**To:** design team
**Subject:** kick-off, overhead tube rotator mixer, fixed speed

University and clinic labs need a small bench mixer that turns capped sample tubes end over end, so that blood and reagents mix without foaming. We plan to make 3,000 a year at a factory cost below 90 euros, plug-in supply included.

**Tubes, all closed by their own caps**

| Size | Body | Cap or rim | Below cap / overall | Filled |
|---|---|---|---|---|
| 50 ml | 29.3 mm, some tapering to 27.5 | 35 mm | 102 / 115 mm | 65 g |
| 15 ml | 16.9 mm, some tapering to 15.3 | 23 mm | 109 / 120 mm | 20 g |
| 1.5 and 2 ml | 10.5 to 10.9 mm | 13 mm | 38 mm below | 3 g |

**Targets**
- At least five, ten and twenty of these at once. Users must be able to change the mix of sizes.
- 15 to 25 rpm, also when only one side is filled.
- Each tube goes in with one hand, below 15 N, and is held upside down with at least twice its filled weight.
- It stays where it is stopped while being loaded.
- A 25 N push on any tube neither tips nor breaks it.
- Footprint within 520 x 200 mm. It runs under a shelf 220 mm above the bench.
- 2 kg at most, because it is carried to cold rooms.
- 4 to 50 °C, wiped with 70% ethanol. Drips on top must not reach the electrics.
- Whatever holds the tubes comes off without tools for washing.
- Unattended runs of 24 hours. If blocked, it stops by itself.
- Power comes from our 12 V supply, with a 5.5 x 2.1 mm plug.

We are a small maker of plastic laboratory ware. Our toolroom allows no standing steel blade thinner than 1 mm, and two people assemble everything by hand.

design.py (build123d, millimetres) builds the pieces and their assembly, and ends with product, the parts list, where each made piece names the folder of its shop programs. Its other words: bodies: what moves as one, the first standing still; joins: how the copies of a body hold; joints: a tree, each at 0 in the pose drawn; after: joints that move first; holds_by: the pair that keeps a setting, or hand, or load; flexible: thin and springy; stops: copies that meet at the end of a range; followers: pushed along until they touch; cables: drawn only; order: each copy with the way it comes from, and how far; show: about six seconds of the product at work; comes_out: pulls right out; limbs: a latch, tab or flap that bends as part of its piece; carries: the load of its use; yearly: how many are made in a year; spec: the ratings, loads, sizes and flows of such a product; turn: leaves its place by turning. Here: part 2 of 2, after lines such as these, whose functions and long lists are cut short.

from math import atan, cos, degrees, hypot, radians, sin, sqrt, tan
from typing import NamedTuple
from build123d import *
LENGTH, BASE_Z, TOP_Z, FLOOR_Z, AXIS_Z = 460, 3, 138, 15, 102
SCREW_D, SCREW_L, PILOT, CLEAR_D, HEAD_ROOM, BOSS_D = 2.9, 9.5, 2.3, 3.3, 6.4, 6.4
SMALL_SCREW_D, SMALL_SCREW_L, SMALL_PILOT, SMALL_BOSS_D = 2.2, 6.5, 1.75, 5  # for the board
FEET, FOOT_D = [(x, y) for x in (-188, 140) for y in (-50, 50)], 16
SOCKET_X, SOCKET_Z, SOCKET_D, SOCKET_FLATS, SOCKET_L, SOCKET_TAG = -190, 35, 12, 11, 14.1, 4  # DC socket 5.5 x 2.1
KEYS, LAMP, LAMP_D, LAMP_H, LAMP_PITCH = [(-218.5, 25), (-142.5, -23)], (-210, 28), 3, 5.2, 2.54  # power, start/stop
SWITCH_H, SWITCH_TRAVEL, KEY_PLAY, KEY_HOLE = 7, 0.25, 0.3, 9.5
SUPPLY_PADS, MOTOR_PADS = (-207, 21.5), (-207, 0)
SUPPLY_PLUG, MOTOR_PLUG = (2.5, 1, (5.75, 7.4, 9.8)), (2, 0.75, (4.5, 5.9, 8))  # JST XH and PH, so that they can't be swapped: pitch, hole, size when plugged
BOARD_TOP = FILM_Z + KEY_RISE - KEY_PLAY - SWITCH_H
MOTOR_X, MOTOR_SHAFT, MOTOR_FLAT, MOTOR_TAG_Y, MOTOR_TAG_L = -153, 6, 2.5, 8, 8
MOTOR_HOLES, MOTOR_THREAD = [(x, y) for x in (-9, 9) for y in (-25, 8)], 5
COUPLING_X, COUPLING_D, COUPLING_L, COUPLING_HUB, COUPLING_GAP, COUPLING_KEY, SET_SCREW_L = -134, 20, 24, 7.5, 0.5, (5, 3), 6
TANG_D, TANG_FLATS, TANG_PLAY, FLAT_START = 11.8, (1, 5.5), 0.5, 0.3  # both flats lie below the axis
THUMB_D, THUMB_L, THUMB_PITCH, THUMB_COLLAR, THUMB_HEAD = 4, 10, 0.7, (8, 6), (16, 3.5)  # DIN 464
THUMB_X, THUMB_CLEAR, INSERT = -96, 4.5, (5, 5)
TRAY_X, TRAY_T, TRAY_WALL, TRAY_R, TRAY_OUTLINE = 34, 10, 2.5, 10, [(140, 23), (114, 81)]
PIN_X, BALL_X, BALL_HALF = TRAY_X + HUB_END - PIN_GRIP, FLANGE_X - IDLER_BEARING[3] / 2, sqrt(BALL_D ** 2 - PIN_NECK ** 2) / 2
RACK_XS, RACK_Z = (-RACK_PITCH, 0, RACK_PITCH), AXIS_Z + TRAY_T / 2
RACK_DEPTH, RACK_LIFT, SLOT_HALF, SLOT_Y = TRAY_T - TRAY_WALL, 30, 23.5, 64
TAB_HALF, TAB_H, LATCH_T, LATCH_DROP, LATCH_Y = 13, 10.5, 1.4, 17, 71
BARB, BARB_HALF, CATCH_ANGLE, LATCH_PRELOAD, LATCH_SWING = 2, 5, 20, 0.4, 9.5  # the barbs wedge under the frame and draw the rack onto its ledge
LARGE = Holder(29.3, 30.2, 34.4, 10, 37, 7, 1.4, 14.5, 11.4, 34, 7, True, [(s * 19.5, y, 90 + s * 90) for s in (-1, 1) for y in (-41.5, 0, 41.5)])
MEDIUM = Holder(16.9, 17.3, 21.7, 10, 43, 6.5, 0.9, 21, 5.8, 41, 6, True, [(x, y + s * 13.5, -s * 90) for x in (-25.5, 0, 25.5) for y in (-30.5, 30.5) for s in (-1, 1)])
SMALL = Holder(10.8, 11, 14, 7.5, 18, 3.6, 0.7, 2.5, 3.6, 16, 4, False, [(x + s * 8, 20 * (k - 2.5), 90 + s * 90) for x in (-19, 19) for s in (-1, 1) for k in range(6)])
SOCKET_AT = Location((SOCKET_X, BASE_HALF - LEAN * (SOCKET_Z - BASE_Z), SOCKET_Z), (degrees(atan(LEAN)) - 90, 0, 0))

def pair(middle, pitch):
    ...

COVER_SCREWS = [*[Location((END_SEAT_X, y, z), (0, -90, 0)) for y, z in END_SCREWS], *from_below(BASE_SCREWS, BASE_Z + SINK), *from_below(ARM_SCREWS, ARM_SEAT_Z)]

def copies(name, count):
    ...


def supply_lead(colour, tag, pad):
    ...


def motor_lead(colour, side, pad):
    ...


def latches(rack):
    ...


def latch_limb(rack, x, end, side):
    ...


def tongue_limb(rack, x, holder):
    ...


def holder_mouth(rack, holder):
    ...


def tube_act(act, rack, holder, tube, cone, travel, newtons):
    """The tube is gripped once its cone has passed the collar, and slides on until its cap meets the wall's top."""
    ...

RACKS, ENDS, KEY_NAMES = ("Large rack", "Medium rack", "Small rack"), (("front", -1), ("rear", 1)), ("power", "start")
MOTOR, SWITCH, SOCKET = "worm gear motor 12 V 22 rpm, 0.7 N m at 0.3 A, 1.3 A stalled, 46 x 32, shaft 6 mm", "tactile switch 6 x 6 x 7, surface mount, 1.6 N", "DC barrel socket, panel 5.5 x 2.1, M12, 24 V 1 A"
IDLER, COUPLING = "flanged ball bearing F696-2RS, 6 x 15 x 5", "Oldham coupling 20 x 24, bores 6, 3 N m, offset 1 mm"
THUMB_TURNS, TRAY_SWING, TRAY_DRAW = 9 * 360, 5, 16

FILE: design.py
SOCKET_WAY = list(SOCKET_AT.z_axis.direction)
LEFT, RIGHT, ABOVE, BELOW = [-1, 0, 0], [1, 0, 0], [0, 0, 1], [0, 0, -1]

product = {
    "name": "Overhead tube rotator",
    "yearly": 3000,
    "pieces": {
        "Body": {"folder": "body", "material": "ABS", "finish": "#4a72b8 plastic"},
        "Cover": {"folder": "cover", "material": "ABS", "finish": "#6e6e6a plastic"},
        "Keypad": {"folder": "keypad", "material": "PET", "finish": "#4c68a4 plastic", "flexible": True},
        "Tray": {"folder": "tray", "material": "PBT-GF30", "finish": "#dededa plastic"},
        **{rack: {"folder": rack.lower().replace(" ", "_"), "material": "acetal (POM)", "finish": "#d8d8d3 plastic"} for rack in RACKS},
        "Drive shaft": {"folder": "drive_shaft", "material": "stainless steel 316", "finish": "stainless steel"},
        "Idler pin": {"folder": "idler_pin", "material": "stainless steel 316", "finish": "stainless steel"},
        "Motor bracket": {"folder": "motor_bracket", "material": "galvanised steel DX51D", "finish": "zinc steel"},
        "Control board": {"folder": "control_board", "material": "FR4", "finish": "green plastic"},
        "Gear motor": {"bought": MOTOR, "material": "zinc alloy", "finish": "zinc alloy", "grams": 147,
                       "threads": [{"male": False, "d": 3, "pitch": 0.5, "from": [x, y, 0], "to": [x, y, -MOTOR_THREAD]} for x, y in MOTOR_HOLES]},
        "Motor shaft": {"bought": MOTOR, "material": "steel", "finish": "steel", "grams": 8.6},
        "Coupling hub": {"bought": COUPLING, "material": "aluminium", "finish": "aluminium", "grams": 6,
                         "threads": [{"male": False, "d": 4, "pitch": 0.7, "from": [0, -COUPLING_D / 2, COUPLING_HUB / 2], "to": [0, -MOTOR_SHAFT / 2, COUPLING_HUB / 2]}]},
        "Coupling disc": {"bought": COUPLING, "material": "pom", "finish": "black plastic", "grams": 2.5},
        "Drive bearing outer ring": {"bought": "BEARING 6801-2RS"},
        "Drive bearing inner ring": {"bought": "BEARING 6801-2RS"},
        "Idler bearing outer ring": {"bought": IDLER, "material": "steel", "finish": "chrome", "grams": 1.4},
        "Idler bearing seals": {"bought": IDLER, "material": "rubber NBR", "finish": "black rubber", "grams": 0.5},
        "Idler bearing inner ring": {"bought": IDLER, "material": "steel", "finish": "steel", "grams": 0.7},
        "Set screw": {"bought": f"ISO4026 M4x{SET_SCREW_L}"},
        "Insert": {"bought": f"INSERT M{THUMB_D}x{INSERT[1]}"},
        "Thumb screw": {"bought": "knurled thumb screw DIN 464 M4 x 10", "material": "stainless steel 316", "finish": "stainless steel", "grams": 8.5,
                        "threads": [{"male": True, "d": THUMB_D, "pitch": THUMB_PITCH, "from": [0, 0, 0], "to": [0, 0, -THUMB_L]}]},
        "Motor screw": {"bought": "ISO7045 M3x6"},
        "Bracket screw": {"bought": f"TAPPING {SCREW_D}x{SCREW_L}"},
        "Board screw": {"bought": f"TAPPING {SMALL_SCREW_D}x{SMALL_SCREW_L}"},
        "Cover screw": {"bought": f"TAPPING {SCREW_D}x{SCREW_L}", "finish": "stainless steel"},
        "Foot": {"bought": f"FOOT {FOOT_D}x{BASE_Z}"},
        "Switch": {"bought": SWITCH, "material": "pa6", "finish": "black plastic", "grams": 0.25},
        "Switch button": {"bought": SWITCH, "material": "pom", "finish": "grey plastic", "grams": 0.05},
        "Lamp": {"bought": "LED 3", "finish": "#8fd400 plastic"},
        "Supply connector": {"bought": "wire-to-board connector JST XH, 2 poles, header and crimped plug, 3 A", "material": "pa6", "finish": "white plastic", "grams": 0.5},
        "Motor connector": {"bought": "wire-to-board connector JST PH, 2 poles, header and crimped plug, 2 A", "material": "pa6", "finish": "white plastic", "grams": 0.3},
        "DC socket": {"bought": SOCKET, "material": "pa6, glass-filled", "finish": "black plastic", "grams": 2,
                      "threads": [{"male": True, "d": SOCKET_D, "pitch": 1, "from": [0, 0, -SOCKET_L], "to": [0, 0, 0]}]},
        "DC socket contacts": {"bought": SOCKET, "material": "brass, nickel-plated", "finish": "nickel", "grams": 0.4},
        "DC socket nut": {"bought": SOCKET, "material": "brass, nickel-plated", "finish": "nickel", "grams": 2,
                          "threads": [{"male": False, "d": SOCKET_D, "pitch": 1, "from": [0, 0, -6.3], "to": [0, 0, -2]}]},
    },
    "bodies": {
        "frame": ["Body-1"],
        "rotor": ["Drive shaft-1", "Motor shaft-1", *copies("Coupling hub", 2), "Coupling disc-1", *copies("Set screw", 2), "Drive bearing inner ring-1"],
        "tray": ["Tray-1", "Insert-1", "Idler pin-1"],
        "thumb screw": ["Thumb screw-1"],
        **{rack.lower(): [f"{rack}-1"] for rack in RACKS},
        **{f"{name} button": [button] for name, button in zip(KEY_NAMES, copies("Switch button", 2))},
    },
    "joins": [
        ["Drive bearing outer ring-1", "Body-1", "press"], ["Idler bearing outer ring-1", "Body-1", "press"],
        ["Drive bearing inner ring-1", "Drive shaft-1", "press"], ["Idler pin-1", "Tray-1", "press"], ["Insert-1", "Tray-1", "press"], ["Keypad-1", "Body-1", "glue"],
        *[[foot, "Cover-1", "glue"] for foot in copies("Foot", 4)],
        *[[part, "Control board-1", "solder"] for part in ("Switch-1", "Switch-2", "Lamp-1", "Supply connector-1", "Motor connector-1")],
        *[[screw, hub, "glue"] for screw, hub in zip(copies("Set screw", 2), copies("Coupling hub", 2))],  # thread-locking compound
        *[[screw, "Gear motor-1", "glue"] for screw in copies("Motor screw", 4)],  # thread-locking compound
    ],
    "joints": [
        # the motor's worm holds the stopped tray while it is loaded
        {"name": "turn", "type": "hinge", "on": "frame", "moves": "rotor", "at": [TRAY_X, 0, AXIS_Z], "axis": RIGHT, "holds_by": ["Gear motor-1", "Motor shaft-1"]},
        # the tray comes out by hand: undo the thumb screw, lift the drive end off the shaft, and draw the pin out of its bearing
        {"name": "tray out", "type": "turn-slide", "on": "rotor", "moves": "tray", "at": [BALL_X, 0, AXIS_Z], "axis": LEFT, "about": [0, 1, 0], "range": {"turn": [0, TRAY_SWING], "slide": [0, TRAY_DRAW]},
         "comes_out": True, "after": {"thumb screw": THUMB_TURNS, "tray out.turn": TRAY_SWING}, "holds_by": ["Thumb screw-1", "Drive shaft-1"]},
        {"name": "thumb screw", "type": "screw", "on": "tray", "moves": "thumb screw", "at": [THUMB_X, 0, AXIS_Z], "axis": BELOW, "pitch": THUMB_PITCH, "range": [0, THUMB_TURNS], "comes_out": True},
        *[{"name": f"{rack.lower()} lift", "type": "slide", "on": "tray", "moves": rack.lower(), "at": [TRAY_X + x, 0, AXIS_Z], "axis": ABOVE, "range": [0, RACK_LIFT],
           "comes_out": True, "after": {} if rack == "Medium rack" else dict.fromkeys(latches(rack), LATCH_SWING), "holds_by": "hand"} for rack, x in zip(RACKS, RACK_XS)],
        # the switch's own travel; the film above it goes its play further
        *[{"name": f"{name} key", "type": "slide", "on": "frame", "moves": f"{name} button", "at": [*at, BOARD_TOP + SWITCH_H], "axis": BELOW, "range": [0, SWITCH_TRAVEL]}
          for name, at in zip(KEY_NAMES, KEYS)],
    ],
    "limbs": [latch_limb(rack, x, *end) for rack, x in zip(RACKS, RACK_XS) for end in ENDS] + [tongue_limb(*rack) for rack in zip(RACKS, RACK_XS, (LARGE, MEDIUM, SMALL))],
    "followers": [{"joint": latch, "between": [latch, "Tray-1"], "toward": -1} for rack in RACKS for latch in latches(rack)],  # each barb rides on the frame
    "stops": [{"joint": f"{rack.lower()} lift", "at": 0, "between": [f"{rack}-1", "Tray-1"]} for rack in RACKS] + [{"joint": "tray out.turn", "at": 0, "between": ["Tray-1", "Drive shaft-1"]}],
    "cables": [
        *[supply_lead(*wire) for wire in zip(("red", "black"), (0, -SOCKET_TAG), pair(SUPPLY_PADS, SUPPLY_PLUG[0]))],
        *[motor_lead(*wire) for wire in zip(("black", "red"), (-1, 1), pair(MOTOR_PADS, MOTOR_PLUG[0]))],
    ],
    "order": [
        {"put": ["Body-1"]},
        {"put": ["Idler bearing outer ring-1", "Idler bearing seals-1", "Idler bearing inner ring-1"], "from": RIGHT, "travel": 55},
        {"group": "electronics", "steps": [
            {"put": ["Control board-1"]},
            {"put": ["Switch-1", "Switch button-1"], "from": ABOVE, "travel": 10},
            {"put": ["Switch-2", "Switch button-2"], "from": ABOVE, "travel": 10},
            {"put": ["Supply connector-1", "Motor connector-1"], "from": BELOW, "travel": 10},
            {"put": ["Lamp-1"], "from": ABOVE, "travel": 12}]},
        {"put": ["@electronics"], "from": BELOW, "travel": 140},
        {"put": copies("Board screw", 4), "from": BELOW, "travel": 140},
        {"put": ["Keypad-1"], "from": ABOVE, "travel": 10},
        {"put": ["DC socket-1", "DC socket contacts-1"], "from": SOCKET_WAY, "travel": 30},
        {"put": ["DC socket nut-1"], "path": [[-20 * v for v in SOCKET_WAY], [0, 0, -45]]},
        {"group": "spindle", "steps": [
            {"put": ["Drive shaft-1"]},
            {"put": ["Drive bearing outer ring-1", "Drive bearing inner ring-1"], "from": RIGHT, "travel": 30}]},
        {"put": ["@spindle"], "from": LEFT, "travel": 140},  # pressed home by the outer ring
        {"put": ["Coupling hub-1"], "from": LEFT, "travel": 120},
        {"put": ["Set screw-1"], "from": BELOW, "travel": 105},
        {"group": "drive", "steps": [
            {"put": ["Motor bracket-1"]},
            {"put": ["Gear motor-1", "Motor shaft-1"], "from": LEFT, "travel": 80},
            {"put": copies("Motor screw", 4), "from": RIGHT, "travel": 30},
            {"put": ["Coupling hub-2"], "from": RIGHT, "travel": 15},
            {"put": ["Set screw-2"], "from": [0, 1, 0], "travel": 35},
            {"put": ["Coupling disc-1"], "from": RIGHT, "travel": 10}]},
        {"put": ["@drive"], "path": [[-5, 0, 0], [0, 0, -140]]},
        {"put": copies("Bracket screw", 4), "from": BELOW, "travel": 130},
        {"put": ["Cover-1"], "from": BELOW, "travel": 140},
        {"put": copies("Cover screw", len(COVER_SCREWS))[:2], "from": LEFT, "travel": 20},
        {"put": copies("Cover screw", len(COVER_SCREWS))[2:], "from": BELOW, "travel": 115},
        {"put": copies("Foot", 4), "from": BELOW, "travel": 10},
        {"group": "tray", "steps": [
            {"put": ["Tray-1"]},
            {"put": ["Insert-1"], "from": BELOW, "travel": 15},
            {"put": ["Idler pin-1"], "from": RIGHT, "travel": 20}]},  # pressed in up to its collar, with an anvil behind the hub
        {"put": ["@tray"], "turn": {"at": [BALL_X, 0, AXIS_Z], "axis": [0, 1, 0], "angle": TRAY_SWING}, "path": [[-TRAY_DRAW, 0, 0], [0, 0, 60]]},
        {"put": ["Thumb screw-1"], "path": [[0, 0, -15], [0, -100, 0]]},
        *[{"put": [f"{rack}-1"], "from": ABOVE, "travel": 65} for rack in RACKS],
    ],
    "show": [
        {"move": {"power key": SWITCH_TRAVEL}, "seconds": 0.2}, {"light": True, "seconds": 0.2}, {"move": {"power key": 0}, "seconds": 0.1},
        {"move": {"start key": SWITCH_TRAVEL}, "seconds": 0.2}, {"move": {"start key": 0}, "seconds": 0.1},
        {"move": {"turn": 720}, "seconds": 6, "steady": True},
    ],
    "carries": [{"on": [f"{rack}-1" for rack in RACKS], "newtons": 10}],
    "spec": {
        "size": [LENGTH, 160, 150], "grams": 1300, "volts": 12, "watts": 5, "rpm": 20, "range_c": [4, 50], "wetted": [], "meets": ["water", "ethanol"],
        "mates": [["Large rack-1", "tube 50 hole"], ["Medium rack-1", "tube 15 hole"], ["Small rack-1", "tube 1.5 hole"]],
        "work": [{"drive": "turn", "by": "motor", "out": "turn", "travel": 360, "newtons": 300, "rated": 700}],
        "loads": [{"on": "Medium rack-1", "newtons": 30, "way": BELOW, "at": [TRAY_X, 0, RACK_Z]}, {"joint": "turn", "newton_metres": 2}],  # a rack pressed in; the motor stalled
        "acts": [
            {"act": "plug in the supply", "mate": "DC plug 5.5 x 2.1", "hold": "Body-1", "at": list(SOCKET_AT.position), "by": ["contact spring of the bought socket"],
             "curve": [[0, 0], [3, 8], [9, 6], [10, 15]], "source": "notes: 5 to 15 N over 10 mm"},
            tube_act("tube 50 into its holder", "Large rack", LARGE, "tube 50", 15, 102, 3.1),
            tube_act("tube 15 into its holder", "Medium rack", MEDIUM, "tube 15", 22, 109, 3.1),
            tube_act("tube 1.5 into its holder", "Small rack", SMALL, "tube 1.5", 18, 38, 1.8),
            *[{"act": f"key press, {name}", "joint": f"{name} key", "from": 0, "to": SWITCH_TRAVEL, "grip": button, "at": [*at, BOARD_TOP + SWITCH_H], "hold": "Body-1",
               "by": ["snap dome of the bought switch", "embossed film"], "curve": [[0, 2], [0.15, 5], [0.22, 4.5], [SWITCH_TRAVEL, 6]], "source": "worked"}
              for name, button, at in zip(KEY_NAMES, copies("Switch button", 2), KEYS)],
            {"act": "tube from hole", "mate": "tube 50", "hold": "Body-1", "at": holder_mouth("Large rack", LARGE), "by": ["friction of the holder's springs and bore"],
             "curve": [[0, 0], [0.5, 4.5], [23, 4.5], [50, 0.7], [102, 0.7]], "source": "worked"},
            {"act": "pinch a rack's latch", "joint": "large rack front latch", "from": 0, "to": LATCH_SWING, "grip": "Large rack-1", "hold": "Tray-1",
             "at": [TRAY_X + RACK_XS[0], -LATCH_Y, RACK_Z + TAB_H / 2], "by": ["large rack front latch"], "curve": [[0, 0], [LATCH_SWING, 8]], "source": "worked"},
            {"act": "lift a rack out", "joint": "large rack lift", "from": 0, "to": RACK_LIFT, "grip": "Large rack-1", "hold": "Tray-1",
             "at": [TRAY_X + RACK_XS[0], -LATCH_Y, RACK_Z + TAB_H / 2], "by": [], "curve": [[0, 0], [0.5, 0.9], [RACK_LIFT, 0.9]], "source": "worked"},
            {"act": "snap a rack in", "joint": "medium rack lift", "from": RACK_LIFT, "to": 0, "grip": "Medium rack-1", "hold": "Tray-1",
             "at": [TRAY_X + RACK_XS[1], 0, RACK_Z], "by": latches("Medium rack"),
             "curve": [[RACK_LIFT, -1.1], [6.2, -1.1], [3.4, 14], [3.2, 4], [0.4, 4], [0.3, -1.1], [0, 10]], "source": "worked"},
            {"act": "undo the tray's thumb screw", "joint": "thumb screw", "from": 0, "to": THUMB_TURNS, "grip": "Thumb screw-1", "hold": "Tray-1",
             "at": [THUMB_X, -THUMB_HEAD[0] / 2, AXIS_Z - TANG_FLATS[1] - THUMB_COLLAR[1] - THUMB_HEAD[1] / 2], "by": [["Thumb screw-1", "Drive shaft-1"]],
             "curve": [[0, 300], [30, 3], [THUMB_TURNS, 1]], "source": "worked"},
            {"act": "lift the tray off its shaft", "joint": "tray out.turn", "from": 0, "to": TRAY_SWING, "grip": "Tray-1", "hold": "Body-1",
             "at": [THUMB_X, -TRAY_OUTLINE[0][1], AXIS_Z], "by": [], "curve": [[0, 2], [TRAY_SWING, 2]], "source": "worked"},
        ],
    },
}
